## Background
Small machine shops check turned, milled and cast parts beside the machines that make them. A coordinate measuring machine needs a measuring room, and hand gauges are slow to change over. We need a bench-top gauging robot that moves a scanning probe over a part and compares it with a master. We sell it from our catalogue to these shops, about 600 a year.

## Goals
- Reach a cylinder 300 mm across and 150 mm high, at up to 500 mm/s.
- Repeat a comparison with a master to within 0.005 mm.
- Take workpieces of up to 25 kg.
- Let the operator lift the fixture plate out by hand and put it back only the right way round.
- Change between at least five stylus holders without help.
- Survive a probe run into a fixture without repair to its drives.
- Keep the probe from sinking when power fails.

## Constraints
- Carry our 25 mm scanning probe, a payload of 0.15 kg. It has a 40 mm flange, and its tip lies 137 mm below the flange's seat.
- Accept our fixture kits: M6 holes on a 13 mm grid, 21 by 21.
- Work with our separate controller, which has a joystick and a stop button with two contacts. It supplies 24 V DC: 100 W in normal use and 12 A in short peaks.
- Stand unbolted on a bench. Moving parts stay within 850 mm wide, 800 mm deep and 1,050 mm high.
- Weigh at most 32 kg without a workpiece, for two people to lift.
- Work at 10 to 40 °C, in dust and oil mist.
- Cost at most 6,000 euros to make, without probe and controller.

We have machining, sheet metal, welding, painting and assembly in house. Our suppliers include foundries, forges, plastics and rubber moulders, press shops, extruders, spring makers, printing bureaus, heat treaters, platers and electronics assemblers.

## Design

## What a comparison asks of the machine
An aluminium link 400 mm long grows 9 µm per kelvin (400 × 23 × 10⁻⁶), so absolute accuracy on a shop floor is out of reach. Comparison needs the machine to repeat between master and part. That calls for joints without play, position read at the moving link, and a thermistor near the top casting to show when to master again.

The load cases are 0.15 kg at the probe, 25 kg on the plate, and a crash at 500 mm/s.

## Three struts and three arms

| Choice | Taken | Rejected, and why |
|---|---|---|
| Probe motion | Three driven struts, with passive arms to keep the platform parallel | Three rotary arms: 0.2 µm at a 189 mm reach needs 5.9 million counts a turn. Six driven struts: 6 × 3.55 A = 21 A at peak, over 12 A |
| Strut drive | Friction roller | Ball screw: a 10 mm lead needs a nut turning at 3,000 rpm in each gimbal, does not slip in a crash, and three ground screws strain the cost aim |
| Frame | Six ball-ended tubes, 3.3 kg with their ends | One rear column, 100 × 100 × 5 mm steel: 9.5 kg with two flanges, which takes the machine to about 34 kg |
| Fixture plate | Three balls resting in vees | Clamped flat: needs a tool at each change, and any chip under it tilts it |

The gimbals stand at radius 193 mm and height 605 mm. I start the working volume 55 mm above the plate to leave room for fixtures. The struts then need 170 to 443 mm from gimbal to ball, and I give them 165 to 455 mm. A retracted strut reaches 605 + 347 = 952 mm high. Gimbals 150 mm higher, with struts to match, would reach about 1,070 mm and break the height limit.

## Pushing a strut without teeth
Each drive has a 24 V, 26 W brushed motor, a 14:64 belt and a 10 mm roller.

- **Rated thrust:** 0.041 N·m × 64/14 × 0.95 / 0.005 m = 35.6 N, rated at 35 N. Drag is estimated at 10 N and the unbalanced weight at under 8 N, so steady motion needs 18 N.
- **Peak thrust:** 127 N at the current limit, which leaves 109 N for acceleration.
- **Speed:** 500 mm/s is about 4,400 rpm at the motor.
- **Grip:** disc springs press two pinch rollers on the strut with 450 N. They act 5 mm beyond the drive roller, and an edge guide 62 mm above that roller takes 450 × 5 / 62 = 36 N. The drive roller therefore carries 486 N. At a friction of 0.3 it slips at 145 N, above the motor's peak.

The scale is on the strut and its 0.2 µm readhead sits near the gimbal centre, so slip does not lose position. Hard steel tracks on the strut's edges take the drive, pinch and edge rollers. Two fixed and two sprung rollers guide its broad faces without play.

Each gimbal tilts from -6° to 62° and swings 36° each way on preloaded 686 bearings. At slip, the two swing bearings take 73 N each. At full swing one tilt bearing takes 145 × sin 36° = 85 N axially, with 59 N radially.

## Holding the platform parallel and up
Each arm carries two parallel rods, 331 mm between balls and 72 mm apart. Three such pairs stop the platform from turning. The rods' eyes are bonded on a jig with two master balls, so neither saw nor casting sets their length.

A spring inside each arm is stretched 44 mm in mid-travel at about 6.5 N/mm, which gives 286 N. It hooks 10.5 mm above and 6 mm behind the hinge. Drag should hold the remaining 8 N, but by too little to rely on.

## Frame, plate and stylus rack
The tubes are 22 × 1.5 mm. At 18 N the longest, 574 mm, shortens by 18 × 574 / (205,000 × 96.6) = 0.0005 mm. Ball ends accept each tube's angle, and hardened keepers clamp them.

The castings are aluminium. The top is estimated at 5.5 kg, and iron would add 9 kg and pass the mass limit.

The plate's balls sit between pairs of dowels. Three coned guides, two at the rear corners and one at the front, admit it one way round. Two bought triple ports hold six stylus holders.

## Pieces and processes at 600 a year

| Pieces | Material | Process and what it asks |
|---|---|---|
| Base, top casting | Aluminium A356 | Sand cast, since 600 a year does not repay die-casting tools of this size; draft, 6 to 7 mm walls, milled pads |
| Fixture plate, platform, drive chassis and lid, arm root and tip, rack foot | Aluminium 6061-T6 | Milled; rounded inside corners |
| Frame tubes; their ends | Steel S235; 11SMnPb30 | Sawn and reamed; turned |
| Keepers | Stainless 420 | Laser cut, hardened |
| Hinge and gimbal blocks, rack post | 6061-T6 | Sawn from bar, drilled in a jig |
| Gimbal ring | 6061-T6 | Turned, then milled |
| Pivot screws, gimbal pins, plate guides | Stainless 303 | Turned |
| Drive roller | 100Cr6 | Turned, hardened, ground |
| Struts; tracks | 7075-T6; stainless 301 | Extruded and ground; cut strip |
| Arm tubes; rods | 6063-T6; 6061-T6 | Extruded; sawn tube |
| Ball-joint eyes; leaves | Phosphor bronze; stainless 301 | Investment cast; blanked |
| Spring spider; electronics tray | 6061-T6; 5052-H32 | Laser cut; the tray is also bent |
| Covers, arm caps, fins, bumpers, dome | ABS | Moulded; drafted 2 mm shells |
| Rack beam; strut caps | PA6-GF30; TPU | Moulded |

Motors, belts, pulleys, bearings, readheads, scales, ball studs, disc springs, ports and connectors are bought.

## Leads that cross moving joints
Motor power climbs one rear tube and the measuring signals climb the other. Both looms end at a junction board under the top casting. From there each drive has a motor lead and a readhead lead, which hang in loose loops. The probe lead follows one rod and its arm. Two stop relays in series feed the motors, so one welded contact leaves the other able to cut power.

## Building and servicing it
1. Fit out the base, then clamp the feet of the bonded tubes in it.
2. Build the drives on the bench with their pinch slack.
3. Fit drives and arms to the top casting on a stand.
4. Feed in the struts, tighten the pinch, and connect platform and rods.
5. Lower the top on the tubes, clamp the head keepers, and add cables and plate.

An arm's end cap comes off to reset its spring. A set screw on each drive resets the pinch.

## Check against the brief
- **Working volume:** met; strut travel has 5 mm spare at the short end and 12 mm at the long end, and the gimbals and arms have about 1° to spare.
- **Speed:** met; no strut moves faster than the probe, and 4,400 rpm is under the motor's rated 26 W / 0.041 N·m = 634 rad/s, or 6,060 rpm.
- **Comparison within 0.005 mm:** to be tested.
- **25 kg workpiece:** met with its centre of gravity inside the triangle of balls, missed outside it. Over one ball, each dowel takes (245 + 10) / (2 × cos 50°) = 198 N, at about 3,800 MPa against 4,200 MPa for hardened steel at rest; setting a part down hard is to be tested, with larger balls if the seats dent. Outside the triangle the plate can tip onto a guide's collar, 0.2 mm below, and no longer repeats. A line milled 0.3 mm deep in the plate's top therefore joins the points over the balls, so that the operator sets a heavy part's centre of gravity inside the triangle. The brief has no such limit, so the buyer must still be asked; a no means adding hand latches that hold the plate down, and larger balls to bear their force, as the plate has no room for a triangle that spans its whole grid.
- **Plate change and M6 grid:** met; the plate lifts out without a tool, and it has 441 holes.
- **Stylus holders:** met, six.
- **Crash:** to be tested; a dry strut should slip at 145 N.
- **Power failure:** missed; 10 N of drag against 8 N is a thin margin, too thin to save three brakes. Hands work under the probe, so before the machine is released each motor needs a spring-applied brake, under a longer cover that still clears the top casting and the looms at full swing. Still to be worked out are a brake that stays open on 0.1 A, its wires in the motor's lead and loom, and how long a cover the swing allows. The model has neither the brakes nor their covers.
- **Probe and payload:** met; the platform takes the flange, the tip lies 132 + 5 = 137 mm below its seat, and the listed probe parts total 0.11 kg of the 0.15 kg.
- **Supply:** to be tested with the brakes; steady motion needs at most 3 × 18 N × 0.5 m/s = 27 W at the struts, but the motors' peak of 10.7 A plus a 1 A logic fuse leaves only 0.3 A of the 12 A to hold three brakes open.
- **Controller and stop button:** to be tested; each stop contact feeds one relay.
- **Space:** met; about 735 mm wide, 700 mm deep and 952 mm high over the swung strut ends.
- **Standing unbolted:** not shown; on its four rubber feet, 28 × 9.81 × 165 / 605 = 75 N sideways at gimbal height tips it. The push of its fastest starts is to be worked out, and the acceleration limited or the feet spread to suit.
- **Mass:** met, 28 kg with the plate, which leaves 4 kg for the brakes and their covers.
- **Temperature, dust and oil:** to be tested. Felt wipers clean the struts, but oil could halve the grip to 73 N, below peak thrust, and if tests confirm that, each motor's current limit must drop from 3.55 A to under 2 A. The ball joints are greased and unsealed.
- **600 a year:** to be tested in a first batch; eight plastic parts need moulds.
- **Cost:** not costed; a priced parts list must show it within 6,000 euros before release. Friction drives, brushed motors, sand castings and sawn tubes serve it.

design.py (build123d, millimetres) builds the pieces and their assembly, and ends with product, the parts list, where each made piece names the folder of its shop programs. Its other words: bodies: what moves as one, the first standing still; joins: how the copies of a body hold; joints: a tree, each at 0 in the pose drawn; stops: copies that meet at the end of a range; loops: pins that close a linkage; couples: gears, screws, belts and cables; springs: their two ends; cables: drawn only; order: each copy with the way it comes from, and how far; show: about six seconds of the product at work; carries: the load of its use; yearly: how many are made in a year; spec: the ratings, loads, sizes and flows of such a product; drives: what moves each axis; tools: tool points with their payload. Part 1 of 4:

FILE: design.py
"""Benchtop parallel gauging robot: three friction-driven struts place a probe platform, and three sprung arms with paired rods keep it square."""

import functools
import math
from collections import namedtuple
from copy import deepcopy

from build123d import *
from build123d import SkipClean


# Skeleton. +X is the machine's rear. A lobe or arm is laid out by radius, side and height.
LOBES, ARMS = (0, 120, 240), (60, 180, 300)
GIMBAL_R, GIMBAL_Z = 193, 605
HINGE_R, HINGE_Z = 90, 678
ARM_REACH, ARM_DROP = 189, 29  # rod balls from the hinge, along and below the arm
ROD_SPAN, ROD_SIDE, ROD_BALL_R = 331, 36, 46
STRUT_BALL_R, STRUT_BALL_Z = 37, 13
STROKE = (165, 455)  # gimbal centre to strut ball
TILT, SWING, LIFT = (-6, 62), (-36, 36), (-67, 30)  # what the working volume and the rack ask of the gimbals, from plumb, and of the arms, from level
PLATFORM_AT = (-19, 20, 337)
TIP_DROP = 132

# Base
FLOOR_GAP, DECK_Z, BASE_WALL, BASE_DRAFT, DECK_ROUND, CAST_ROUND = 8, 77, 7, 9, 10, 3
BASE_PLAN = [(-184, 250, 40), (-156, 285, 40), (-108, 285, 40), (-68, 232, 50), (140, 232, 50), (182, 285, 40), (258, 285, 45), (308, 222, 45)]  # x, y, corner radius
CORNER_LIFT = (50, 305, 365, 38)  # the skirt lifts toward the corners: centre x, from radius, to radius, height there
RECESS, RECESS_Z = 314, 66.5
HAND_POCKET = (-18, 166, 136, 52, 50)  # x, y, length, width, floor
RIB_T, RIB_Z, RIBS_X, RIBS_Y = 6, 22, (-60, 70, 135), (-85, 85)
LUG_Y, LUG, LUG_NOTCH = 112, (16, 50, 20), (7, 24, 9)  # lugs for the stop button's holder, and the notch in each: out, wide, high
BADGE, BADGE_Z = (132, 43, 3), 41
DECK_CAP, DECK_CAPS = (25, 4), [(x, s * y) for x, y in ((-110, 220), (250, 247)) for s in (1, -1)]  # a bright disc on each corner, beside the tubes
DECK_SINKS, DRAIN_D, DRAIN_Y = [(215, 190, 22, 0), (215, 143, 40, 14)], 12, 174  # shallow recesses in the rear deck: x, y, length, width (0: round); a drain in each hand pocket
FEET, FOOT_D = [(x, s * y) for x, y in ((-140, 175), (235, 165)) for s in (1, -1)], 25
BAY, BAY_NOTCH = (176, 290, 120), (216, 56)  # electronics bay: x from, x to, half width; its notch: wide, top
TRAY_Z, TRAY_T, PANEL_TOP, PANEL_Z = 12, 1.5, 60, 36
TRAY_SCREWS = [(x, s * 108) for x in (188, 262) for s in (1, -1)]
SOCKETS_Y, SOCKET_D = {"Supply": 45, "Stop": 15, "Controller": -15, "Measuring": -48}, 18
SOCKET_FLAT, SOCKET_PITCH, SOCKET_DEEP = 8, 0.75, 14  # IEC 61076-2-106: panel bush M18 x 0.75 with a flat
PUSH_PULL_FLATS, PUSH_PULL_PITCH, PUSH_PULL_DEEP = 16.5, 1, 20  # the measuring socket, size 3B: panel bush M18 x 1 with two flats
GLANDS_Y, GLAND_D, GLAND_PITCH, LOOM_SLOT = (-80, 80), 16, 1.5, 10  # a finished loom drops in through the slot, with its gland and nut already on it
AMP_BOARD, AMP_AT, STANDOFF_H = (80, 190), (222, 0), 8
AMP_HOLES = [(x, s * y) for x, y in ((-35, 90), (35, 90), (35, 27)) for s in (1, -1)]
AMP_PLUGS = {**{name: (32, y) for name, y in SOCKETS_Y.items()}, "Motor loom": (10, 76), "Signal loom": (10, -72)}
CONNECTORS = {"Supply": ("VH", 4, 15.8, 8.5, 16.5), "Stop": ("XH", 4, 12.4, 5.8, 9.8), "Controller": ("PUD", 12, 14, 8.3, 9.6), "Measuring": ("PUD", 28, 30, 8.3, 9.6), "Motor loom": ("VH", 6, 23.7, 8.5, 16.5),
              "Signal loom": ("PUD", 30, 32, 8.3, 9.6), "Motor": ("VH", 2, 7.9, 8.5, 16.5), "Readhead": ("PH", 10, 21.9, 4.5, 8), "Probe": ("ZH", 8, 13.5, 3.5, 6)}  # series, poles, length, width, height; no two kinds mate
HUB_BOARD, HUB_BOARD_Z, BOARD_T = (84, 84), 640, 1.6
VH_PITCH, VH_HOLE, VH_ROW = 3.96, 1.7, -0.55  # pins of a JST VH header; their row lies off its middle
HUB_HOLES = [(i * 36, j * 36) for i in (-1, 1) for j in (-1, 1)]

# Fixture plate on three balls in three pairs of dowels
PLATE, PLATE_ROUND, PLATE_T, PLATE_Z, GRID_PITCH, GRID_COUNT, GRID_THREAD = 305, 6, 14, 71, 13, 21, 6  # M6 holes for fixtures
SEATS = [(143, 0, 0), (-143, 120, 140), (-143, -120, 220)]  # x, y, direction of the vee
SEAT_BALL, SEAT_DOWEL, SEAT_GAP, SEAT_Z, SEAT_BOND = 12, (5, 16), 13, 66, 0.03  # flanks of 50 degrees
PLATE_GUIDES, SPOT_Z = [(143, 143), (143, -143), (-143, 0)], 65  # they let the plate in one way round only; the level milled under them and between the dowels
GUIDE_SHANK, GUIDE_PAD_D, GUIDE_PEG, GUIDE_PLAY, TIP_GAP = 6, 18, (12, 2, 9.5), 0.5, 0.2  # peg: root, point, height
PLATE_MARK = (1.2, 0.3)  # the line on the plate's top that joins the points over its balls: wide, deep

# Frame tubes, ball-ended
TUBE_D, TUBE_WALL, COLLAR_D = 22, 1.5, 25
TUBE_SEAT = 19.5  # each tube is reamed for its foot's plug, which takes out the weld seam and the scatter of the raw bore
END_BALL, END_NECK, END_COVE, END_CONE, END_SINK, END_SHOULDER, END_GRIP = 18, 8, 2.5, 50, 4, 19, 20
PAD_Z, BOSS_D, NODE_Z, NODE_R, NODE_D = 75, 48, 578, 287, 66
TUBE_FEET = {"front": (-142, 238), "side": (214, 241), "rear": (252, 213)}  # left side
TUBE_HEADS = {"front": (120, 294, 6), "side": (120, 281, -15), "rear": (0, 288, 12.5)}  # lobe, radius, side
# A keeper bridges its ball and never reaches the pad: two screws, locked at 0.3 N m, press the ball with about 700 N. That takes a quarter of the keeper's yield stress
KEEPER_W, KEEPER_T, KEEPER_ROUND, KEEPER_PITCH, KEEPER_GAP = 47, 4, 7, 36, 1.2
KEEPER_FRONT, KEEPER_BACK, KEEPER_CORNER = 9, 17, 11  # from the ball to the ends of the prongs, and to the back of the bridge, whose corners are cut off
HEAD_SPAN = 24.5  # between the two slots of a head keeper, which holds both tubes of a lobe
KEEPER_SLOT = 2 * math.sqrt((END_BALL / 2) ** 2 - (END_SINK + KEEPER_GAP) ** 2)

# Top casting. Rows: radius, half width at the foot, half width and height of the shoulder, half width and height of the crown
TOP_WALL, TOP_FOOT_Z, SKIRT_Z = 6, 545, 586
INNER_ROWS = [(60, 100, 96, 652, 78, 665), (100, 100, 96, 652, 76, 666), (140, 97, 86, 641, 62, 673), (180, 93, 75, 630, 58, 687)]
OUTER_ROWS = [INNER_ROWS[-1], (212, 92, 73, 620, 62, 664), (244, 92, 70, 608, 61, 638), (274, 85, 65, 596, 51, 615), (298, 68, 51, 589, 35, 603), (319, 45, 33, 586, 20, 598), (335, 22, 14, 585, 7, 594)]
WING = [(182, SKIRT_Z), (208, 579), (230, 556), (244, 553), (270, 553), (339, 590)]  # lower edge: radius, height
WINDOW, BOWL_RIM = [(176, 42), (236, 43), (256, 24)], [(168, 70), (262, 76), (306, 34)]  # radius, half width; tilted fully inward, a strut stays 4 mm from the cast edge
WINDOW_Z, BOWL_DEPTH, BOWL_SLOPE = 654, 46, 0.68
HORN = [(591, 307, 30, 33), (600, 307, 24, 23), (610, 307, 18, 14), (617, 307, 14, 9), (619, 307, 10, 6)]  # height, radius, half length, half width
HUB_R, HUB_Z, POCKET_HALF, POCKET_MOUTH = 72, 670, 39, 130
FEED_RIB_R, FEED_RIB = 78, (14, 92, 15)  # under the root of each lobe, from one arm's pad to the next, which it feeds in the mould: wide, long, deep
DIMPLE_R, DIMPLE_Z, DIMPLE_D, DIMPLE_DRAFT = 150, 672, 22, 25  # the sunk seat on each lobe's inner slope
HOOK_R, HOOK_Z, HOOK_PIN, HOOK_BUSH = HINGE_R - 6, HINGE_Z + 10.5, 5, (8, 16)  # behind the hinge as well as above it, which also offsets the hanging drives
SPIDER_T, SPIDER_SCREW_R, SPIDER_ROOT, SPIDER_FORK = 10, 22, 20, (30, 18, 10, 6)  # fork: wide, gap, behind the pin, beyond it
SPIDER_Z = HOOK_Z - SPIDER_T / 2

# Pivots: 686 bearings on cone journals, screwed in at the arms and in the rings, and wedged in from below in the gimbals' blocks
BLOCK, BLOCK_AXIS, BLOCK_PITCH = (30, 16, 18), 10, 21
GIMBAL_BLOCK, DOWEL_PITCH, BLOCK_DOWEL, WEDGE_DEEP, WEDGE_TRAVEL = (40, *BLOCK[1:]), 33, (3, 10), 1.5, 0.5
HINGE_DOWELS = [(s * 12, 5) for s in (-1, 1)]  # in an arm's block, on the side away from the arm; they hold it square within 0.1 degrees
DIAMOND_D, DIAMOND_LAND, DIAMOND_FLANK = 2.98, 0.6, 30  # the second dowel of each block is a diamond pin: over its shank and lands, their width, the lean of its flanks
PIVOT_BEARING, PIVOT_THREAD, PIVOT_LENGTH, PIVOT_GAP, RELIEF_D = (6, 13, 5), 8, 18, 2, 10.5
BEARING_SEAT = PIVOT_BEARING[1] - 0.01  # press fit, 13 N7
RING_D, RING_BORE, RING_H, RING_FLAT, RING_BEVEL = 80, 64, 16, 39, 1.8
CLIP_W, CLIP_T, LEAD_CLIP, LOOM_CLIP = 9, 1, (3.5, 12), (9, 15)  # P-clips: cable, reach
CLIP_Z, LEAD_BOSS, LOOM_BOSS = 640, (150, 42), (130, 53)  # each clip has a cast boss of its own: radius, side

# Drive: X outward, Y up the strut, Z toward the belt
STRUT_W, STRUT_T, STRUT_FROM, STRUT_TO, CHANNEL_GAP = 16, 10, 24, 495, 0.3
TRACK_T, STRUT_STOP_Y = 1, 43  # hard steel strips on the strut's edges; the screw head that stops it 4 mm beyond the stroke
CORE_W = STRUT_W - 2 * TRACK_T
STRUT_RAMP, TRACK_RAMP, RAMP_ANGLE = 0.5, 0.7, 15  # depths of the lead-ins at the lower ends, which go through the rollers first
SCALE_X, SCALE_W, SCALE_T, SCALE_RUN = 3, 6, 0.3, (140, 473)
# With the struts at 95 mm/s for half of the time, the six 608 bearings of the drive rollers last 90,000 h as a set, and the six 625 pinch rollers 26,000 h (ISO 281)
ROLLER_D, ROLLER_W, ROLLER_SHAFT, ROLLER_Y, ROLLER_BEARING, ROLLER_RELIEF = 10, 12, 6, -78, (8, 22, 7), 18
ROLLER_SEAT, SEAT_DEEP = ROLLER_BEARING[1] + 0.01, ROLLER_W / 2 + ROLLER_BEARING[2]  # slip fit, 22 H7
ROLLER_AT = (-(STRUT_W + ROLLER_D) / 2, ROLLER_Y)
BELT_SPAN, BELT_ANGLE, BELT_W, BELT_Z, TEETH = 60.9, 25, 6, 18.5, (14, 64)  # 204 mm belt of 2 mm pitch
MOTOR_AT = (ROLLER_AT[0] + BELT_SPAN * math.cos(math.radians(BELT_ANGLE)), ROLLER_Y + BELT_SPAN * math.sin(math.radians(BELT_ANGLE)))
MOTOR_D, MOTOR_L, MOTOR_FACE, MOTOR_PILOT, MOTOR_SHAFT, MOTOR_SCREW_R = 32, 42, 11, 13, 5, 11
PULLEY_Z, PULLEY_W, PULLEY_HUB, PULLEY_HUB_D = 17, 9, 6, (13, 18)
HOUSING = [(*ROLLER_AT, 35), (20, ROLLER_Y - 17, 18), (*MOTOR_AT, 21)]  # circles that the housing wraps
HOUSING_END, LID_Z, BELT_FACE = ROLLER_Y - HOUSING[0][2], -5.3, 15
NECK_HALF, NECK_TOP, NECK_STEP, NECK_BACK = 22, 12, -24, -10
GUIDE_BEARING, PINCH_BEARING = (3, 10, 4), (5, 16, 5)
EDGE_GUIDE_Y, FACE_GUIDE_X, FACE_GUIDES_Y, GUIDE_PIN = -16, -2.5, (ROLLER_Y + 20, ROLLER_Y - 23), 10
GUIDE_LEAF, GUIDE_PRESS, GUIDE_LEAF_PITCH = (10.6, 48, 1), 0.4, 8  # it presses each of the lid's two rollers on the strut with 27 N
GUIDE_LEAF_X, GUIDE_SPINE = -3.7, (4.5, 10, 22)  # the prongs next to the spine are the narrower, which evens their forces; spine: x, wide, long
PINCH_Y = ROLLER_Y - 5  # the pinch acts beyond the drive roller, which then takes 486 N, and levers the strut onto its edge guide with 36 N
CARRIER, CARRIER_FROM, PINCH_YS, SPRING_SEAT_T, PINCH_NOTCH, POCKET_CORNER = (15, 28, 10), 11.5, (-8.5, 8.5), 2.5, 45, 1.6
DISC, DISCS, STACK_FREE, STACK = (10, 4.2, 0.6), 10, 8.5, 6.8  # disc springs in series: 450 N as set
PINCH_SLACK, PINCH_SCREW = 1, (5, 10)  # with the screw backed out and the discs free, the pinch rollers stand that far clear of the strut's path
CARRIER_BACK = CARRIER_FROM + CARRIER[0]
CARRIER_ROOM = CARRIER_BACK + PINCH_SLACK + POCKET_CORNER
PINCH_END = CARRIER_ROOM + STACK_FREE + SPRING_SEAT_T
LID, LID_T, LID_TONGUE, LID_BOSS = (-28, 18, ROLLER_Y - 32, ROLLER_Y + 28), 5.8, (39, 13), (25, 10)
WAVE_WASHER = (22.03, 18.4, 0.25, 0.8)  # outside, bore, thickness, fitted height; it is gapped, and clings in its seat
LID_SCREWS, LID_DOWELS = [(x, ROLLER_Y + y) for x in (-13.5, 13.5) for y in (21, -26)], [(-21, ROLLER_Y + s * 14.5) for s in (1, -1)]
COVER_SCREWS, COVER_WALL, COVER_DRAFT, WELL_D = [(ROLLER_AT[0] - 29, ROLLER_Y), (26, ROLLER_Y - 22), (19, ROLLER_Y + 35.5)], 2, 2, 6.6
BELT_COVER, MOTOR_COVER = (14.5, (24, 21), (15, 21)), (16, (24, 27), (20, 32))  # depth; radius and height of the roller's lobe, of the motor's lobe
COVER_ROOT = COVER_WALL / 2  # the round at the foot of each lobe; the wall follows it inside
COVER_DISH, GROMMET_D, GROMMET_BORE = (28, 0.4), 14, 3.6  # the dish in each cover's large lobe; slit grommets, whose holes pass the leads' plugs
HEAD_Y, HEAD, HEAD_FLANGE, HEAD_PITCH = -4, (11, 16, 9), (30, 3), 23.5
WIPER, WIPER_SQUEEZE = (22, 16, 2), 0.15  # each drags with about 2 N
CAP_D, CAP_WALL, CAP_STEM, CAP_FROM, CAP_BRIM, CAP_TOP = 41, 3, (21, 15), 476, 492, 512

# Arm: X along it from the hinge, Z up
ARM_W, ARM_H, ARM_ROUND, ARM_WALL, ARM_FROM, ARM_TO = 72, 40, 12, 2, 20, 184
ARM_GROOVE = (3, 0.5, -6)  # along each side: wide, deep, height
ROOT_T, EAR_R, EAR_T, TONGUE, TONGUE_FROM, TIP_T, BOND_GAP = 6, 13, 10, 14, 21, 10, 0.1
ARM_SEAT_WALL, ARM_SEAT_DEEP = 1.6, TONGUE + 1  # both ends of the tube are milled to size for the tongues, beyond the scatter of the extrusion
SPRING_WINDOW, SPRING_ARCH = (36, 27, 1), (17.2, 10.1)  # wide, high, centre; the arch above it: diameter, centre
ANCHOR, ANCHOR_NECK, ANCHOR_PITCH, ANCHOR_Z, ANCHOR_SCREW = (8, 33), 6, 24, -9, 80  # a cross bar on two long screws
# The springs pull with 230 to 300 N and leave under 8 N on a strut, with or without payload. Motor, bearings and wipers drag with about 10 N, too thin a margin to hold the platform without power, so each motor still needs a brake
BALANCE_SPRING, BALANCE_LENGTH, BALANCE_FREE, BALANCE_COILS = (2.8, 16), 180, 136, 42  # lengths from the centre of the bush to that of the bar
ARM_CAP = [(184, 38.3, -22.3, 22.3), (195, 38.1, -22.1, 22.1), (204, 36.8, -20, 19.5), (211, 34.5, -17, 14), (215, 31.5, -14, 7), (217.5, 27, -10, -1)]  # along, half width, bottom, top
FIN, FIN_FROM, FIN_GROOVE = (30, 24, 13), 17, (1.6, 0.6, 7)  # two grooves: wide, deep, apart
CAP_TAB, TAB_WINDOW, TAB_Z = 14, (22, 6.6), -20.1  # the cap's tab is screwed into a window of the tip
NOTCH_LEAN = 4  # of the notches beside the tab, where the mould's halves shut on each other
ARM_LEAD_AT = (100, 14)  # where the probe's lead enters the arm
SHELL_WALL = 2

# Ball joints: Y along the link, Z along the stud
BALL_D, STUD_NECK, STUD_FLANGE, STUD_OUT, STUD_THREAD = 8, (3.2, 5), 6.5, 11, 7  # the neck thickens toward the flange
EYE_D, EYE_FACE, EYE_BACK, LAND_D, EYE_RELIEF, LOBE_R, LOBE_D = 13, 0.5, -2.8, 7.2, 55, 2.3, 5  # the neck meets a land at 40 degrees; the outer stylus ports ask for 36.3
LAND_Z = -math.sqrt(BALL_D**2 - LAND_D**2) / 2
LEAF_Z, LEAF_T, LEAF_W, LEAF_HOLE = 2, 0.8, 8, 6.3  # the leaf presses with 40 N
SHANK_FROM, SHANK_BACK, LEAF_SCREW_Y, COLLAR_FROM = 10, -3.4, 15.5, 20  # the shank is flat behind, to swing past the stud's lug
ROD_D, ROD_WALL, SPIGOT_D, SPIGOT_L = 10, 1, 7.8, 12
ROD_GAP = 0.5  # epoxy between the tube and each collar: the eyes are bonded in a jig, on two master balls, so that the rods of a pair match within 0.02
ROD_FROM = STRUT_FROM + ROD_GAP
ROD_LENGTH = ROD_SPAN - 2 * ROD_FROM

# Platform
PLATFORM_Z, LUG_R, NOTCH_R, CORNER_R, POST = (-8, 5), 51.5, 38.5, 68, (9, 9, 17.5)
PLATFORM_RIM = (60, 3, 5)  # round the probe, underneath: diameter, wall, height
PROBE_D, PROBE_FLANGE, PROBE_SCREW_R, PROBE_TOP, MODULE_Z, HOLDER_T = 25, (40, 3), 16.5, 44, (-34, -68), 8
HOLDER_GROOVE, PROBE_PLUG = (20, 2, 2.4), (6.4, 17, 5)  # groove: diameter, below the module, wide; plug: diameter, length, spigot
MODULE_SEAMS = (-60, -47)
DOME_R, DOME_H, DOME_SCREW_R, DOME_HOLE = 28, 50, 32, 7
BUMPER, BUMPER_R, BUMPER_Z = (39, 20, 9), 63, -1.5

# Stylus rack
RACK_X, RACK_FOOT, RACK_FOOT_X, RACK_POST_D, RACK_Z = 250, (70, 44, 30), 229, 22, (219, 241)
RACK_SCREWS, POST_SCREW_Y, POST_SINK = [(208, 13), (208, -13)], 5.5, 6
RACK_DOWELS, RACK_DOWEL, POST_DOWEL_X, POST_DOWEL, POST_DOWEL_OUT = [(226, 15), (226, -15)], (4, 10), 7, (3, 8), 3
RACK_PLAN, RACK_WALL = [(213, 0, 60), (176, 152, 10), (226, 152, 26), (274, 0, 60)], 3
RACK_ROOT = 1  # the round at the roots of the beam's ribs and bosses
PORTS, PORTS_AT, PORTS_ANGLE, PORT_PITCH, PORT_SCREWS = (62, 138, 6), (186, 76), 13.5, 44, [(22, -22), (22, 22)]
PORT_X, PORT_LID, PORT_LID_X, PORT_LID_TRAVEL = -16.5, (42, 36, 2.5), -8, 26  # centres of a parked holder and of its shut lid

# The part being gauged, a differential case that lies on four fixture posts
WORK_X, WORK_Z, WORK_FLANGE, WORK_BELL, WORK_HUB, WORK_BORE = -GRID_PITCH, 181, (80, -8, 4), (52, -56), (20, -82, 15), 26  # radius, from y, to y
FIXTURE_D, FIXTURE_SPOTS = 16, {"Short": (2 * GRID_PITCH, 0, WORK_FLANGE[0]), "Tall": (GRID_PITCH, -5 * GRID_PITCH, WORK_HUB[0])}  # half span, y, radius that lies on them
FIXTURE_FOOT, FIXTURE_SCREW_Y, FIXTURE_RINGS = (16, 44, 8), -2 * GRID_PITCH, 10  # each post stands on a slotted foot; pitch of the rings round it

UP, DOWN = Vector(0, 0, 1), Vector(0, 0, -1)
PITCH = {2: 0.4, 2.5: 0.45, 3: 0.5, 4: 0.7, 5: 0.8, 6: 1, 8: 0.75}  # ISO 261; M8 is fine, for the pivots
LEAD_IN = 0.4
Bore = namedtuple("Bore", "kind d at way depth through lead", defaults=(False, 0))  # kind: drill, tap, ream or seat; lead: a countersink


def polar(angle, radius, side=0, z=0):
    return Vector(radius, side, z).rotate(Axis.Z, angle)


def frame(origin, y, z):
    """A place with its Y along y, and its Z as near to z as that allows."""
    y = Vector(y).normalized()
    x = y.cross(Vector(z)).normalized()
    return Location(Plane(origin, x_dir=x, z_dir=x.cross(y)))


def aimed(origin, z):
    return Location(Plane(origin, z_dir=z))


def point(place, x=0, y=0, z=0):
    return (place * Pos(x, y, z)).position


def way(place, x=0, y=0, z=0):
    return point(place, x, y, z) - place.position


def drilled_depth(bore):
    """How deep the full diameter of the drill goes."""
    return bore.depth + (0 if bore.through else {"tap": 2.5 * PITCH.get(bore.d, 1), "ream": 1}.get(bore.kind, 0))


def cut_bores(bores):
    """Takes holes out of the part in hand. Seats are flat-bottomed and have a lead-in; other blind holes end in the drill's point."""
    tools = []
    for bore in bores:
        r, deep = bore.d / 2, drilled_depth(bore)
        core = r - {"tap": PITCH.get(bore.d, 1) / 2, "ream": 0.04}.get(bore.kind, 0)
        lead = LEAD_IN if bore.kind == "seat" else bore.lead
        mouth = [(r + lead, -0.01), (r + lead, 0), (r, lead)] if lead else [(r, -0.01)]
        end = [(0, deep)] if bore.through or bore.kind == "seat" else [(core, bore.depth), (core, deep), (0, deep + 0.6 * core)]
        outline = list(dict.fromkeys([(0, -0.01), *mouth, (r, bore.depth), *end]))
        tools.append(aimed(bore.at, bore.way) * Solid.revolve(Face(Wire.make_polygon([(x, 0, z) for x, z in outline])), 360, Axis.Z))
    add(tools, mode=Mode.SUBTRACT)


def plan(corners, z=0, inset=0):
    """A flat outline from corners (x, y, radius)."""
    clockwise = sum(a[0] * b[1] - a[1] * b[0] for a, b in zip(corners, [*corners[1:], corners[0]])) < 0
    with BuildSketch() as sketch:
        Polygon(*[c[:2] for c in (corners[::-1] if clockwise else corners)], align=None)
        for x, y, radius in corners:
            if radius:
                fillet(sketch.vertices().sort_by_distance((x, y, 0))[0], radius)
        if inset:
            offset(amount=-inset)
    return Pos(0, 0, z) * sketch.sketch.face()


def pad(width, length, radius, at, angle=0):
    """A rounded rectangle, or a disc if no length is given, lying at a point."""
    with BuildSketch() as sketch:
        if not length:
            Circle(width / 2)
        elif radius:
            RectangleRounded(width, length, radius)
        else:
            Rectangle(width, length)
    return Pos(*at) * Rot(0, 0, angle) * sketch.sketch.face()


def prism(face, height, mode=Mode.ADD):
    """Adds or cuts a flat face, drawn along Z."""
    return extrude(face, abs(height), dir=(0, 0, math.copysign(1, height)), mode=mode)


def tapered(face, height, lean, rounded=0):
    """A drafted solid on its own, drawn from a flat face along Z: it narrows with a positive lean, and its far edge may be rounded."""
    pull = UP * math.copysign(1, height)
    solid = Solid.extrude(face, (0, 0, height))
    solid = solid.draft([f for f in solid.faces() if abs(f.normal_at().Z) < 0.5], Plane(face.center(), z_dir=pull), lean)
    return solid.fillet(rounded, solid.faces().sort_by(Axis((0, 0, 0), pull))[-1].edges()) if rounded else solid


def wrapped(circles, z=0, inset=0):
    """The face inside a string drawn round circles (x, y, radius), which are listed anticlockwise."""
    discs, runs = [(Vector(x, y, z), r - inset) for x, y, r in circles], []
    for (a, ra), (b, rb) in zip(discs, [*discs[1:], discs[0]]):
        out = (b - a).normalized().rotate(Axis.Z, -math.degrees(math.acos((ra - rb) / (b - a).length)))
        runs.append((a + out * ra, b + out * rb))
    edges = []
    for (a, b), (c, _) in zip(runs, [*runs[1:], runs[0]]):
        edges += [Edge.make_line(a, b), Edge.make_tangent_arc(b, b - a, c)]
    return Face(Wire(edges))


def turned(outline):
    """Revolves corners (radius, z) about Z; a third number bulges the edge that ends there with that radius."""
    with BuildSketch(Plane.XZ) as sketch:
        with BuildLine():
            for a, b in zip(outline, [*outline[1:], outline[0]]):
                if len(b) > 2:
                    RadiusArc(a[:2], b[:2], b[2])
                else:
                    Line(a[:2], b[:2])
        make_face()
    return revolve(sketch.sketch, Axis.Z)


def soft(corners, ease, sharp=()):
    """A closed wire through corners in space, each eased over that share of its shorter side."""
    corners, runs = [Vector(c) for c in corners], []
    for k, b in enumerate(corners):
        a, c = corners[k - 1], corners[(k + 1) % len(corners)]
        reach = ease * min((a - b).length, (c - b).length) * (k not in sharp)
        runs.append((b + (a - b).normalized() * reach, b, b + (c - b).normalized() * reach))
    edges = []
    for k, (a, b, c) in enumerate(runs):
        edges += [Edge.make_bezier(a, b, c)] * (k not in sharp) + [Edge.make_line(c, runs[(k + 1) % len(runs)][0])]
    return Wire(edges)


def both_sides(half):
    """Corners of the +Y half, and their mirror images."""
    return [*half, *((c[0], -c[1], *c[2:]) for c in reversed(half) if c[1])]


def flipped(v, side):
    return Vector(v.X, side * v.Y, v.Z)


# The six tubes: kind, ball in the base, ball under the top casting
TUBES = [(kind, flipped(Vector(*TUBE_FEET[kind], PAD_Z - END_SINK), s), flipped(polar(*TUBE_HEADS[kind], NODE_Z + END_SINK), s)) for kind in TUBE_FEET for s in (1, -1)]


def lean(a, b):
    return Vector(b.X - a.X, b.Y - a.Y, 0).normalized()


# A keeper's slot (its +Y) opens the way its tube leans; a head keeper's two slots open away from each other
NODES = ((0, 2), (1, 3), (4, 5))  # the tubes that meet under a lobe
FOOT_KEEPERS = [frame((foot.X, foot.Y, PAD_Z), lean(foot, head) if kind != "front" else (-1, 0, 0), UP) for kind, foot, head in TUBES]
HEAD_KEEPERS = [frame((TUBES[a][2] + TUBES[b][2]) / 2 + DOWN * END_SINK, lean(TUBES[a][2], TUBES[b][2]), DOWN) for a, b in NODES]
KEEPER_HOLES = [(s * KEEPER_PITCH / 2, 0) for s in (-1, 1)]
HEAD_KEEPER_HOLES = [(x, s * HEAD_SPAN / 2) for s in (-1, 1) for x, y in KEEPER_HOLES]
FOOT_SCREWS, HEAD_KEEPER_SCREWS = ([k * Pos(*hole) for k in keepers for hole in holes] for keepers, holes in ((FOOT_KEEPERS, KEEPER_HOLES), (HEAD_KEEPERS, HEAD_KEEPER_HOLES)))
GIMBAL_BLOCKS = [Rot(0, 0, a) * Pos(GIMBAL_R, s * (RING_FLAT + PIVOT_GAP + BLOCK[1] / 2), GIMBAL_Z + BLOCK_AXIS) * Rot(180, 0, 0) for a in LOBES for s in (-1, 1)]
HINGE_BLOCKS = [Rot(0, 0, a) * Pos(HINGE_R, s * (POCKET_HALF - 1 + BLOCK[1] / 2), HINGE_Z - BLOCK_AXIS) * Rot(0, 0, 90 - 90 * s) for a in ARMS for s in (-1, 1)]
BLOCK_DOWELS = [*(b * Pos(s * DOWEL_PITCH / 2, 0) for b in GIMBAL_BLOCKS for s in (-1, 1)), *(b * Pos(*at) for b in HINGE_BLOCKS for at in HINGE_DOWELS)]


def keeper_bores(balls, screws, inward):
    socket = END_SINK + END_BALL / 2 / math.sin(math.radians(59)) - 0.6 * (END_BALL + 0.25) / 2  # the ball lies in the drill's point
    return [*(Bore("drill", END_BALL + 0.25, ball - inward * END_SINK, inward, socket, lead=1) for ball in balls), *(Bore("tap", 4, screw.position, inward, 9.5) for screw in screws)]


def dowel_bores(places):
    """The casting's half of the holes for the blocks' dowels."""
    return [Bore("ream", BLOCK_DOWEL[0] + 0.01, p.position, way(p, z=-1), BLOCK_DOWEL[1] / 2 + 1, lead=LEAD_IN) for p in places]


def keeper_plan(grow=0):
    half = [(KEEPER_W / 2, KEEPER_FRONT), (KEEPER_W / 2, KEEPER_CORNER - KEEPER_BACK), (KEEPER_W / 2 - KEEPER_CORNER, -KEEPER_BACK)]
    return plan([(x, y, KEEPER_ROUND) for x, y in (*half, *((-x, y) for x, y in reversed(half)))], 0, -grow)


# ---- Base ----

BASE_TOP_BORES = [*keeper_bores([foot for kind, foot, head in TUBES], FOOT_SCREWS, DOWN), *(Bore("tap", 6, (x, y, PAD_Z), DOWN, 13) for x, y in RACK_SCREWS),
                  *(Bore("ream", RACK_DOWEL[0] + 0.02, (x, y, PAD_Z), DOWN, BASE_WALL, True, LEAD_IN) for x, y in RACK_DOWELS),
                  *(Bore("ream", GUIDE_SHANK, (x, y, SPOT_Z), DOWN, BASE_WALL + CAST_ROUND, True, LEAD_IN) for x, y in PLATE_GUIDES),
                  *(Bore("tap", 4, (x, y, PAD_Z), DOWN, BASE_WALL + 2, True) for x, y in DECK_CAPS),
                  *(Bore("drill", DRAIN_D, (HAND_POCKET[0], s * DRAIN_Y, HAND_POCKET[4]), DOWN, BASE_WALL, True, LEAD_IN) for s in (1, -1))]
BASE_UNDER_BORES = [*(Bore("tap", 6, (x, y, FLOOR_GAP), UP, 12) for x, y in FEET), *(Bore("tap", 4, (x, y, TRAY_Z), UP, 10) for x, y in TRAY_SCREWS)]
SEAT_DOWELS = [Pos(x, y, SEAT_Z) * Rot(0, 0, a) * Pos(0, s * SEAT_GAP / 2) for x, y, a in SEATS for s in (-1, 1)]


def base_pads():
    """The faces that are milled on the deck."""
    return [*(k * face for k in FOOT_KEEPERS for face in (keeper_plan(1), pad(END_BALL + 7, 0, 0, (0, 0, 0)))), pad(RACK_FOOT[0] + 2, RACK_FOOT[1] + 2, 7, (RACK_FOOT_X, 0, PAD_Z)), *(pad(DECK_CAP[0] + 1, 0, 0, (x, y, PAD_Z)) for x, y in DECK_CAPS),
            *(pad(length, width, 6, (x, s * y, PAD_Z)) for x, y, length, width in DECK_SINKS for s in (1, -1))]


def seat_grooves():
    """Round-bottomed beds, which leave the dowels a thin line of adhesive."""
    d, length = SEAT_DOWEL
    with BuildPart() as groove:
        with BuildSketch(Plane.XY.offset(-d / 2 - SEAT_BOND)):
            SlotCenterToCenter(length, d + 2 * SEAT_BOND)
        extrude(amount=d + 2)
        fillet(groove.faces().sort_by(Axis.Z)[0].edges(), d / 2)
    return [place * groove.part for place in SEAT_DOWELS]


def recess_spots():
    """Faces under the plate's guides, and the reliefs that let its balls down between the dowels."""
    return [*(pad(GUIDE_PAD_D + 2, 0, 0, (x, y, SPOT_Z)) for x, y in PLATE_GUIDES), *(pad(SEAT_DOWEL[1] - 4, SEAT_GAP - 2, 1.6, (x, y, SPOT_Z), a) for x, y, a in SEATS)]


def deck_hollows(wall=0):
    """The plate's recess and the two hand pockets; with a wall, their undersides, which run out into the front skirt."""
    x, y, length, width, floor = HAND_POCKET
    faces = [pad(RECESS + 8 * wall, RECESS + 2 * wall, 8 + wall, (-3 * wall, 0, RECESS_Z - wall)), *(pad(length + 2 * wall, width + 2 * wall, 14 + wall, (x, s * y, floor - wall)) for s in (1, -1))]
    solids = [tapered(face, 40, -4) for face in faces]
    return [solid.fillet(CAST_ROUND + 2 * bool(wall), solid.faces().sort_by(Axis.Z)[0].edges()) for solid in solids]


def blend(part, radius, above=-math.inf):
    """Rounds the corners that the last feature made."""
    fillet([edge for edge in part.edges(Select.NEW) if edge.bounding_box().max.Z > above], radius)


@functools.cache
def base_body():
    """The outside of the base, solid down to the parting."""
    with BuildPart() as part:
        add(tapered(plan(both_sides(BASE_PLAN), FLOOR_GAP), DECK_Z - FLOOR_GAP, BASE_DRAFT, DECK_ROUND))
        add(deck_hollows(), mode=Mode.SUBTRACT)
        add([tapered(pad(LUG[0] + 6, LUG[1], 5, (BASE_PLAN[0][0] + 3 - LUG[0] / 2, s * LUG_Y, FLOOR_GAP)), LUG[2], 4, 2.5) for s in (1, -1)])
        add([tapered(pad(2 * LUG_NOTCH[0], LUG_NOTCH[1], 3, (BASE_PLAN[0][0] - LUG[0], s * LUG_Y, FLOOR_GAP + LUG[2] - LUG_NOTCH[2])), LUG_NOTCH[2] + 1, -4) for s in (1, -1)], mode=Mode.SUBTRACT)
    return part.part


@functools.cache
def base_room():
    """The hollow under the deck, less its ribs and bosses"""
    top = DECK_Z - BASE_WALL
    with BuildPart() as part:
        add(tapered(plan(both_sides(BASE_PLAN), FLOOR_GAP - 1, BASE_WALL), top - FLOOR_GAP + 1, BASE_DRAFT, 4))
        for hollow in deck_hollows(BASE_WALL):
            add(hollow, mode=Mode.SUBTRACT)
            blend(part, CAST_ROUND + 0.5)
        for x in RIBS_X:
            add(tapered(pad(RIB_T - 1, 600, 0, (x, 0, RIB_Z)), 60, -1), mode=Mode.SUBTRACT)
            blend(part, CAST_ROUND, RIB_Z + 1)
        for y in RIBS_Y:
            add(tapered(pad(400, RIB_T - 1, 0, (RIBS_X[-1] - 200, y, RIB_Z + 4)), 60, -1), mode=Mode.SUBTRACT)
            blend(part, CAST_ROUND - 0.8, RIB_Z + 5)
        bosses = [*((k.position.X, k.position.Y, PAD_Z - 20, BOSS_D) for k in FOOT_KEEPERS), *((x, y, FLOOR_GAP - 2, 18) for x, y in FEET),
                  *((x, y, TRAY_Z, 12) for x, y in TRAY_SCREWS), *((x, y, DECK_Z - 22, 16) for x, y in RACK_SCREWS), *((x, y, RECESS_Z - 11, 30) for x, y, a in SEATS)]
        add([tapered(pad(d, 0, 0, (x, y, z)), DECK_Z - z, -1.5) for x, y, z, d in bosses], mode=Mode.SUBTRACT)
        add(tapered(pad(50, BAY_NOTCH[0], 0, (BAY[1] + 15, 0, FLOOR_GAP - 1)), BAY_NOTCH[1] - FLOOR_GAP + 1, 2))
        x, inner, outer, high = CORNER_LIFT
        add(Pos(x, 0) * Solid.revolve(Face(Wire.make_polygon([(inner - 2, 0, FLOOR_GAP - 1), (outer + 24, 0, FLOOR_GAP - 1), (outer + 20, 0, high), (outer, 0, high)])), 360, Axis.Z))
    return part.part


def make_base():
    with SkipClean(), BuildPart() as part:
        add(base_body())
        add(base_room(), mode=Mode.SUBTRACT)
        add([Solid.extrude(face, UP * 5) for face in (*base_pads(), *recess_spots())], mode=Mode.SUBTRACT)
        add(seat_grooves(), mode=Mode.SUBTRACT)
        cut_bores([*BASE_TOP_BORES, *BASE_UNDER_BORES])
    return part.part


# ---- Top casting ----

LEAD_CLIPS, LOOM_CLIPS = ([Rot(0, 0, a) * Pos(r, s * side, CLIP_Z) * Rot(180, 0, 90 + 90 * s) for a in lobes for s in (-1, 1)] for (r, side), lobes in ((LEAD_BOSS, LOBES), (LOOM_BOSS, LOBES[:1])))
TOP_UNDER_BORES = [*keeper_bores([head for kind, foot, head in TUBES], HEAD_KEEPER_SCREWS, UP), *(Bore("tap", 4, point(b, s * BLOCK_PITCH / 2), UP, 9) for b in GIMBAL_BLOCKS for s in (-1, 1)),
                   *dowel_bores(BLOCK_DOWELS[:12]), *(Bore("tap", 3, (x, y, HUB_BOARD_Z), UP, 8) for x, y in HUB_HOLES), *(Bore("tap", 4, clip.position, UP, 8.5) for clip in (*LEAD_CLIPS, *LOOM_CLIPS))]
TOP_OVER_BORES = [*(Bore("tap", 4, point(b, s * BLOCK_PITCH / 2), DOWN, 9) for b in HINGE_BLOCKS for s in (-1, 1)), *dowel_bores(BLOCK_DOWELS[12:]),
                  *(Bore("tap", 5, polar(a, SPIDER_SCREW_R, 0, SPIDER_Z), DOWN, 11.5) for a in LOBES)]
TOOLING_BORES = [Bore("drill", 6.6, polar(a, DIMPLE_R, 0, DIMPLE_Z), DOWN, TOP_WALL, True) for a in LOBES]  # hold it down on the router, and on the assembly stand


def lobe_loft(rows, wall=0):
    wires = []
    for r, foot, shoulder, shoulder_z, crown, crown_z in rows:
        half = [(r, foot - wall, TOP_FOOT_Z - bool(wall)), (r, shoulder - wall, shoulder_z - wall / 2), (r, crown - 0.6 * wall, crown_z - 1.2 * wall)]
        wires.append(soft(both_sides(half), 0.4, sharp=(0, 5)))
    return Solid.make_loft(wires)


def bowl_wire(share, grow=0):
    """The outline of a lobe's bowl, that share of the way from its window up to beyond its rim."""
    half = [(r + (rim_r - r) * share, side + (rim_side - side) * share**1.3) for (r, side), (rim_r, rim_side) in zip(WINDOW, BOWL_RIM)]
    middle = (half[0][0] + half[-1][0]) / 2
    spots = [(r + math.copysign(grow, r - middle), side + grow) for r, side in half]
    return soft([(r, side, WINDOW_Z + share * BOWL_DEPTH - grow - BOWL_SLOPE * (r - WINDOW[0][0])) for r, side in both_sides(spots)], 0.42)


def bowl(grow=0):
    return Solid.make_loft([bowl_wire(share, grow) for share in (0, 0.5, 1)])


def window():
    """The opening at the bottom of a bowl."""
    return Solid.extrude(Pos(0, 0, -2 * TOP_WALL) * Face(bowl_wire(0, -0.8)), UP * (2 * TOP_WALL + 2))


def dimple(grow=0):
    return tapered(pad(DIMPLE_D + 1.3 * grow, 0, 0, (DIMPLE_R, 0, DIMPLE_Z - grow)), 16, -DIMPLE_DRAFT)


def arm_pocket(angle, grow=0):
    half = [(HUB_R + 2, POCKET_HALF - 2, 5), (POCKET_MOUTH, POCKET_HALF - 2, 25), (POCKET_MOUTH + 40, POCKET_HALF + 28, 3)]
    return Rot(0, 0, angle) * tapered(plan(both_sides(half), TOP_FOOT_Z - 5, -grow), 160, -1)


def hub_plan(inset, z):
    return plan([(*tuple(polar(a, (HUB_R + 8 - inset) / math.cos(math.pi / 6)))[:2], 12) for a in range(30, 390, 60)], z)


@functools.cache
def top_body():
    """The outside of the top casting, solid down to the parting."""
    with SkipClean(), BuildPart() as lobe:
        add(lobe_loft(INNER_ROWS))
        add(lobe_loft(OUTER_ROWS))
        add(bowl(), mode=Mode.SUBTRACT)
        add(dimple(), mode=Mode.SUBTRACT)
        add(Solid.make_loft([Wire([Edge.make_ellipse(a, b, Plane((r, 0, z)))]) for z, r, a, b in HORN]))
        add(Solid.extrude(Face(Wire([Edge.make_ellipse(*HORN[0][2:], Plane((HORN[0][1], 0, HORN[0][0])))])), (0, 0, TOP_FOOT_Z - HORN[0][0])))
    with SkipClean(), BuildPart() as part:
        add(tapered(hub_plan(-3, TOP_FOOT_Z), HUB_Z - TOP_FOOT_Z, 1.5))
        add([Rot(0, 0, a) * deepcopy(lobe.part) for a in LOBES])
        add([*(tapered(face, HUB_Z - SPIDER_Z - 1, -3) for face in spider_pads()),
             *(tapered(block * pad(BLOCK[0] + 4, BLOCK[1] + 4, 3, (0, 0, -8)), 10, 3) for block in HINGE_BLOCKS)])
        add([arm_pocket(a) for a in ARMS], mode=Mode.SUBTRACT)
    return part.part


def arch():
    """What lies under a lobe's skirt and wings."""
    with BuildPart() as part:
        with BuildSketch(Plane.XZ):
            with BuildLine():
                FilletPolyline((-10, SKIRT_Z), *WING, radius=20)
                Polyline(WING[-1], (360, WING[-1][1]), (360, TOP_FOOT_Z - 1), (-10, TOP_FOOT_Z - 1), (-10, SKIRT_Z))
            make_face()
        extrude(amount=120, both=True)
        add(tapered(pad(380, 226, 0, (160, 0, TOP_FOOT_Z - 1)), 60, 4), mode=Mode.INTERSECT)
    return part.part


def lobe_pads():
    """The faces under the first lobe that carry its tubes and its gimbal's blocks."""
    return [pad(NODE_D, 0, 0, (NODE_R, 0, NODE_Z)), *(pad(GIMBAL_BLOCK[0] + 2, BLOCK[1] - 1, 5, b.position + Vector(0, math.copysign(1, b.position.Y))) for b in GIMBAL_BLOCKS[:2])]


def spider_pads():
    return [pad(12, 0, 0, polar(a, SPIDER_SCREW_R, 0, SPIDER_Z)) for a in LOBES]


@functools.cache
def top_room():
    """All that the core keeps free: the hollow less its bosses, the windows, and the arches under the skirt."""
    end = (326, *(0.6 * a + 0.4 * b for a, b in zip(OUTER_ROWS[-2][1:], OUTER_ROWS[-1][1:])))
    with SkipClean(), BuildPart() as lobe:
        add(lobe_loft([(50, *INNER_ROWS[0][1:]), *INNER_ROWS[1:]], TOP_WALL))
        add(lobe_loft([*OUTER_ROWS[:-2], end], TOP_WALL))
        add(bowl(TOP_WALL), mode=Mode.SUBTRACT)
        add(dimple(TOP_WALL), mode=Mode.SUBTRACT)
        add(arch())
        add([tapered(face, 48, -2) for face in lobe_pads()], mode=Mode.SUBTRACT)
        add(window())
    with SkipClean(), BuildPart() as part:
        add(tapered(hub_plan(TOP_WALL, TOP_FOOT_Z - 1), HUB_Z - TOP_WALL - TOP_FOOT_Z + 1, 1.5))
        add([Rot(0, 0, a) * deepcopy(lobe.part) for a in LOBES])
        add([arm_pocket(a, TOP_WALL).split(Plane.XY.offset(SKIRT_Z)) for a in ARMS], mode=Mode.SUBTRACT)
        bosses = [*(point(b, s * BLOCK_PITCH / 2, 0, -16) for b in HINGE_BLOCKS for s in (-1, 1)), *((x, y, HUB_BOARD_Z) for x, y in HUB_HOLES), *(clip.position for clip in (*LEAD_CLIPS, *LOOM_CLIPS))]
        add([tapered(pad(12, 0, 0, at), 36, -2) for at in bosses], mode=Mode.SUBTRACT)
        add([tapered(pad(8, 0, 0, point(p, z=-11)), 20, -2) for p in BLOCK_DOWELS[12:]], mode=Mode.SUBTRACT)
        add([tapered(pad(*FEED_RIB[:2], 0, polar(a, FEED_RIB_R, 0, HUB_Z - FEED_RIB[2]), a), FEED_RIB[2], -2) for a in LOBES], mode=Mode.SUBTRACT)
    return part.part


def hinge_pads():
    """The faces that are milled for the arms' pivot blocks."""
    return [block * pad(BLOCK[0] + 7, BLOCK[1] + 7, 5.5, (0, 0, 0)) for block in HINGE_BLOCKS]


def make_top_casting():
    with SkipClean(), BuildPart() as part:
        add(top_body())
        add(top_room(), mode=Mode.SUBTRACT)
        add([Solid.extrude(face, UP * 20) for face in hinge_pads()], mode=Mode.SUBTRACT)
        cut_bores([*TOOLING_BORES, *TOP_UNDER_BORES, *TOP_OVER_BORES])
    return part.part


# ---- Frame ----

def tube_length(kind):
    """A tube is bonded hard against its foot's shoulder and the floor of its head's sleeve."""
    _, foot, head = next(t for t in TUBES if t[0] == kind)
    return math.floor(10 * ((head - foot).length - END_SHOULDER - SLEEVE_FLOOR)) / 10


TUBE_BORE = Bore("ream", TUBE_SEAT, (0, 0, 0), UP, END_GRIP + 1, lead=LEAD_IN)


def make_tube(kind):
    with BuildPart() as part:
        with BuildSketch():
            Circle(TUBE_D / 2)
            Circle(TUBE_D / 2 - TUBE_WALL, mode=Mode.SUBTRACT)
        extrude(amount=tube_length(kind))
        cut_bores([TUBE_BORE])
    return part.part


def make_front_tube():
    return make_tube("front")


def make_side_tube():
    return make_tube("side")


def make_rear_tube():
    return make_tube("rear")


def ball_end(outside):
    """Ball, neck and cone of a tube's end, from the axis outward."""
    r, out = END_BALL / 2, END_NECK / 2 + END_COVE
    cove_z, share = math.sqrt((r + END_COVE) ** 2 - out**2), r / (r + END_COVE)
    leaves = (out - END_COVE * math.cos(math.radians(END_CONE)), cove_z + END_COVE * math.sin(math.radians(END_CONE)))
    return [(0, -r), (r, 0, -r), (out * share, cove_z * share, -r), (*leaves, END_COVE), (outside / 2, leaves[1] + (outside / 2 - leaves[0]) / math.tan(math.radians(END_CONE)))]


PLUG_R, SLEEVE_R, END_TOP, SLEEVE_FLOOR = TUBE_SEAT / 2 - BOND_GAP, TUBE_D / 2 + BOND_GAP, END_SHOULDER + END_GRIP, END_SHOULDER + 3

TUBE_FOOT = [*ball_end(TUBE_D), (TUBE_D / 2, END_SHOULDER), (PLUG_R, END_SHOULDER), (PLUG_R, END_TOP - 0.8), (PLUG_R - 0.8, END_TOP), (0, END_TOP)]
TUBE_HEAD = [*ball_end(COLLAR_D), (COLLAR_D / 2, END_TOP), (SLEEVE_R + LEAD_IN, END_TOP), (SLEEVE_R, END_TOP - LEAD_IN), (SLEEVE_R, SLEEVE_FLOOR), (0, SLEEVE_FLOOR)]


def make_turned(outline):
    with BuildPart() as part:
        turned(outline)
    return part.part


def make_tube_foot():
    return make_turned(TUBE_FOOT)


def make_tube_head():
    return make_turned(TUBE_HEAD)


def make_keeper():
    """Its slot's edge bears on the ball and draws it into the socket"""
    with BuildPart() as part:
        with BuildSketch():
            add(keeper_plan())
            with Locations((0, KEEPER_FRONT)):
                SlotCenterToCenter(2 * KEEPER_FRONT, KEEPER_SLOT, rotation=90, mode=Mode.SUBTRACT)
            with Locations(*KEEPER_HOLES):
                Circle(4.5 / 2, mode=Mode.SUBTRACT)
        extrude(amount=KEEPER_T)
    return part.part


def make_head_keeper():
    """Holds the two balls under a lobe, which pull against each other across one bridge"""
    length = HEAD_SPAN + 2 * KEEPER_FRONT
    with BuildPart() as part:
        with BuildSketch():
            RectangleRounded(KEEPER_W, length, KEEPER_ROUND)
            with GridLocations(0, length, 1, 2):
                SlotCenterToCenter(2 * KEEPER_FRONT, KEEPER_SLOT, rotation=90, mode=Mode.SUBTRACT)
            with Locations(*HEAD_KEEPER_HOLES):
                Circle(4.5 / 2, mode=Mode.SUBTRACT)
        extrude(amount=KEEPER_T)
    return part.part


DECK_CAP_BORE = Bore("drill", 4.5, (0, 0, DECK_CAP[1]), DOWN, DECK_CAP[1], True, 2.25)  # countersunk for ISO 10642 M4


def make_deck_cap():
    with BuildPart() as part:
        prism(pad(DECK_CAP[0], 0, 0, (0, 0, 0)), DECK_CAP[1])
        cut_bores([DECK_CAP_BORE])
    return part.part


SEAT_BALL_Z = SEAT_Z + math.sqrt(((SEAT_BALL + SEAT_DOWEL[0]) / 2) ** 2 - (SEAT_GAP / 2) ** 2)
PLATE_BALL_BORES = [Bore("seat", SEAT_BALL + 0.05, (x, y, 0), UP, SEAT_BALL_Z + SEAT_BALL / 2 - PLATE_Z) for x, y, a in SEATS]
PLATE_GUIDE_BORES = [Bore("seat", GUIDE_PEG[0] + 2 * GUIDE_PLAY, (x, y, 0), UP, GUIDE_PEG[2] + 1) for x, y in PLATE_GUIDES]
GUIDE_SHANK_R, GUIDE_PAD_Z = (GUIDE_SHANK + 0.03) / 2, PLATE_Z - TIP_GAP - SPOT_Z
PLATE_GUIDE = [(0, -6), (GUIDE_SHANK_R - LEAD_IN, -6), (GUIDE_SHANK_R, LEAD_IN - 6), (GUIDE_SHANK_R, 0), (GUIDE_PAD_D / 2, 0), (GUIDE_PAD_D / 2, GUIDE_PAD_Z),
               (GUIDE_PEG[0] / 2, GUIDE_PAD_Z), (GUIDE_PEG[0] / 2, GUIDE_PAD_Z + 1), (GUIDE_PEG[1] / 2, GUIDE_PAD_Z + GUIDE_PEG[2]), (0, GUIDE_PAD_Z + GUIDE_PEG[2])]


def make_plate_guide():
    """Its cone leads the plate over the vees. Its collar stands just clear of the seated plate, and catches a corner that is overloaded"""
    return make_turned(PLATE_GUIDE)


def plate_mark():
    """The triangle that a heavy part's centre of gravity must stay inside."""
    wide, deep = PLATE_MARK
    outer, inner = (plan([(x, y, 2) for x, y, a in SEATS], PLATE_T - deep, s * wide / 2).outer_wire() for s in (-1, 1))
    return Solid.extrude(Face(outer, [inner]), UP)


def make_fixture_plate():
    grid = [place * Wire.make_circle(GRID_THREAD / 2) for place in GridLocations(GRID_PITCH, GRID_PITCH, GRID_COUNT, GRID_COUNT).local_locations]
    with SkipClean(), BuildPart() as part:
        extrude(Face(pad(PLATE, PLATE, PLATE_ROUND, (0, 0, 0)).outer_wire(), grid), PLATE_T, dir=UP, clean=False)
        cut_bores([*PLATE_BALL_BORES, *PLATE_GUIDE_BORES])
        add(plate_mark(), mode=Mode.SUBTRACT)
    return part.part


def make_badge():
    with BuildPart() as part:
        prism(pad(*BADGE[:2], 5, (0, 0, 0)), BADGE[2])
    return part.part


SPIDER_BORES = [*(Bore("drill", 5.5, polar(a, SPIDER_SCREW_R, 0, SPIDER_T), DOWN, SPIDER_T, True) for a in LOBES),
                *(Bore("ream", HOOK_PIN, polar(a, HOOK_R, -SPIDER_FORK[0] / 2, SPIDER_T / 2), polar(a, 0, 1), SPIDER_FORK[0], True, LEAD_IN) for a in ARMS)]


def spider_plan():
    wide, gap, behind, beyond = SPIDER_FORK
    half = [(0, SPIDER_ROOT, 0), (HOOK_R - 2 * behind, wide / 2, 0), (HOOK_R + beyond, wide / 2, 2), (HOOK_R + beyond, gap / 2, 2), (HOOK_R - behind, gap / 2, 3)]
    with BuildSketch() as sketch:
        Circle(SPIDER_SCREW_R + 8)
        add([Rot(0, 0, a) * plan(both_sides(half)) for a in ARMS])
        fillet([v for v in sketch.vertices() if Vector(v).length < SPIDER_SCREW_R + 9], 8)
    return sketch.sketch.face()


def make_spring_spider():
    """Three forks, whose pins and bushes carry the balance springs' hooks"""
    with BuildPart() as part:
        prism(spider_plan(), SPIDER_T)
        cut_bores(SPIDER_BORES)
    return part.part


TRAY_BEND_R, TRAY_X = 1.5, BAY[1] - TRAY_T
AMP_POSTS = [(AMP_AT[0] + x, AMP_AT[1] + y) for x, y in AMP_HOLES]
TRAY_HOLES = [*((x, y, 4.5) for x, y in TRAY_SCREWS), *((x, y, 4.2) for x, y in AMP_POSTS)]
TRAY_VENTS, TRAY_VENT = [(AMP_AT[0], 12 * k) for k in range(-5, 6)], (44, 4)


def panel_cutouts():
    """Y and Z of the panel: holes with flats for the sockets, and slotted holes for the glands."""
    with BuildSketch() as sketch:
        for name, y in SOCKETS_Y.items():
            with Locations((y, PANEL_Z)):
                Circle(SOCKET_D / 2 + 0.1)
            for flat in (PUSH_PULL_FLATS / 2, -PUSH_PULL_FLATS / 2) if name == "Measuring" else (SOCKET_FLAT,):
                with Locations((y, PANEL_Z + flat + math.copysign(1.1, flat))):
                    Rectangle(SOCKET_D, 2, mode=Mode.SUBTRACT)
        with Locations(*((y, PANEL_Z) for y in GLANDS_Y)):
            Circle(GLAND_D / 2 + 0.15)
            Rectangle(LOOM_SLOT, PANEL_TOP, align=(Align.CENTER, Align.MIN))
    return sketch.sketch


def make_tray():
    """Closes the electronics bay and carries its sockets"""
    with BuildPart() as part:
        with BuildSketch(Plane.XZ) as side:
            Polygon((BAY[0], TRAY_Z - TRAY_T), (BAY[1], TRAY_Z - TRAY_T), (BAY[1], PANEL_TOP), (TRAY_X, PANEL_TOP), (TRAY_X, TRAY_Z), (BAY[0], TRAY_Z), align=None)
            fillet(side.vertices().sort_by_distance((TRAY_X, TRAY_Z, 0))[0], TRAY_BEND_R)
            fillet(side.vertices().sort_by_distance((BAY[1], TRAY_Z - TRAY_T, 0))[0], TRAY_BEND_R + TRAY_T)
        extrude(amount=BAY[2], both=True)
        cut_bores([Bore("drill", d, (x, y, TRAY_Z), DOWN, TRAY_T, True) for x, y, d in TRAY_HOLES])
        extrude(Plane.YZ.offset(TRAY_X) * panel_cutouts(), TRAY_T, dir=(1, 0, 0), mode=Mode.SUBTRACT)
        with BuildSketch(Plane.XY.offset(TRAY_Z)):
            with Locations(*TRAY_VENTS):
                SlotOverall(*TRAY_VENT)
        extrude(amount=-TRAY_T, mode=Mode.SUBTRACT)
    return part.part


HUB_PLUG_Z = HUB_BOARD_Z - BOARD_T
HUB_PLUGS = {"Motor loom": Vector(33, 15, HUB_PLUG_Z), "Signal loom": Vector(33, -15, HUB_PLUG_Z), "Probe": polar(ARMS[2], 34, 0, HUB_PLUG_Z),
             **{f"{name} {k + 1}": polar(a, 19, side, HUB_PLUG_Z) for k, a in enumerate(LOBES) for name, side in (("Motor", 12), ("Readhead", -7))}}
HUB_HEADER_SPOTS = {name: (at.X, -at.Y) for name, at in HUB_PLUGS.items()}  # on the board, which hangs upside down


def make_board(size, holes, plugs):
    """The bare board, with the holes for its screws and for the pins of its power headers."""
    with BuildPart() as part:
        with BuildSketch():
            Rectangle(*size)
            with Locations(*holes):
                Circle(3.2 / 2, mode=Mode.SUBTRACT)
            for name, (x, y) in plugs.items():
                series, poles = CONNECTORS[name.rstrip(" 123")][:2]
                if series == "VH":
                    with Locations((x + VH_ROW, y)), GridLocations(0, VH_PITCH, 1, poles):
                        Circle(VH_HOLE / 2, mode=Mode.SUBTRACT)
        extrude(amount=BOARD_T)
    return part.part


def make_amplifier_board():
    return make_board(AMP_BOARD, AMP_HOLES, AMP_PLUGS)


def make_junction_board():
    return make_board(HUB_BOARD, HUB_HOLES, HUB_HEADER_SPOTS)


# ---- Pivots ----

BLOCK_HOLES = [Bore("drill", 4.5, (s * BLOCK_PITCH / 2, 0, BLOCK[2]), DOWN, BLOCK[2], True) for s in (-1, 1)]
BLOCK_BORES = [Bore("tap", PIVOT_THREAD, (0, -BLOCK[1] / 2, BLOCK_AXIS), (0, 1, 0), BLOCK[1], True), *BLOCK_HOLES,
               *(Bore("ream", BLOCK_DOWEL[0], (x, y, 0), UP, BLOCK_DOWEL[1] / 2, lead=LEAD_IN) for x, y in HINGE_DOWELS)]


def make_pivot_block():
    with BuildPart() as part:
        Box(*BLOCK, align=(Align.CENTER, Align.CENTER, Align.MIN))
        cut_bores(BLOCK_BORES)
    return part.part


JOURNAL_R, PIVOT_KEY, HEX_PLAY, PIVOT_LAND_R = (PIVOT_BEARING[0] - 0.02) / 2, 4, 0.04, 3.5
PIVOT_SCREW = [(0, -PIVOT_BEARING[2]), (JOURNAL_R - LEAD_IN, -PIVOT_BEARING[2]), (JOURNAL_R, LEAD_IN - PIVOT_BEARING[2]), (JOURNAL_R, 0), (PIVOT_LAND_R, 0.9), (PIVOT_LAND_R, 1.5),
               (PIVOT_THREAD / 2, 2), (PIVOT_THREAD / 2, PIVOT_LENGTH - 0.5), (PIVOT_LAND_R, PIVOT_LENGTH), (0, PIVOT_LENGTH)]
PIVOT_SOCKET = Bore("drill", PIVOT_KEY, (0, 0, PIVOT_LENGTH), DOWN, 6)


def make_pivot_screw():
    """Its cone centres and preloads the bearing's inner ring, so that the pivot has no play."""
    with BuildPart() as part:
        turned(PIVOT_SCREW)
        cut_bores([PIVOT_SOCKET])
        with BuildSketch(Plane.XY.offset(PIVOT_LENGTH)):
            RegularPolygon((PIVOT_KEY + HEX_PLAY) / 2, 6, major_radius=False)
        extrude(amount=-PIVOT_KEY, mode=Mode.SUBTRACT)
    return part.part


GIMBAL_BLOCK_BORES = [Bore("ream", 2 * PIVOT_LAND_R, (0, -BLOCK[1] / 2, BLOCK_AXIS), (0, 1, 0), BLOCK[1], True, LEAD_IN), Bore("tap", 4, (0, 0, BLOCK[2]), DOWN, BLOCK[2] - BLOCK_AXIS - 2, True), *BLOCK_HOLES,
                      *(Bore("ream", BLOCK_DOWEL[0], (s * DOWEL_PITCH / 2, 0, 0), UP, BLOCK_DOWEL[1] / 2, lead=LEAD_IN) for s in (-1, 1))]


def make_gimbal_block():
    with BuildPart() as part:
        Box(*GIMBAL_BLOCK, align=(Align.CENTER, Align.CENTER, Align.MIN))
        cut_bores(GIMBAL_BLOCK_BORES)
    return part.part
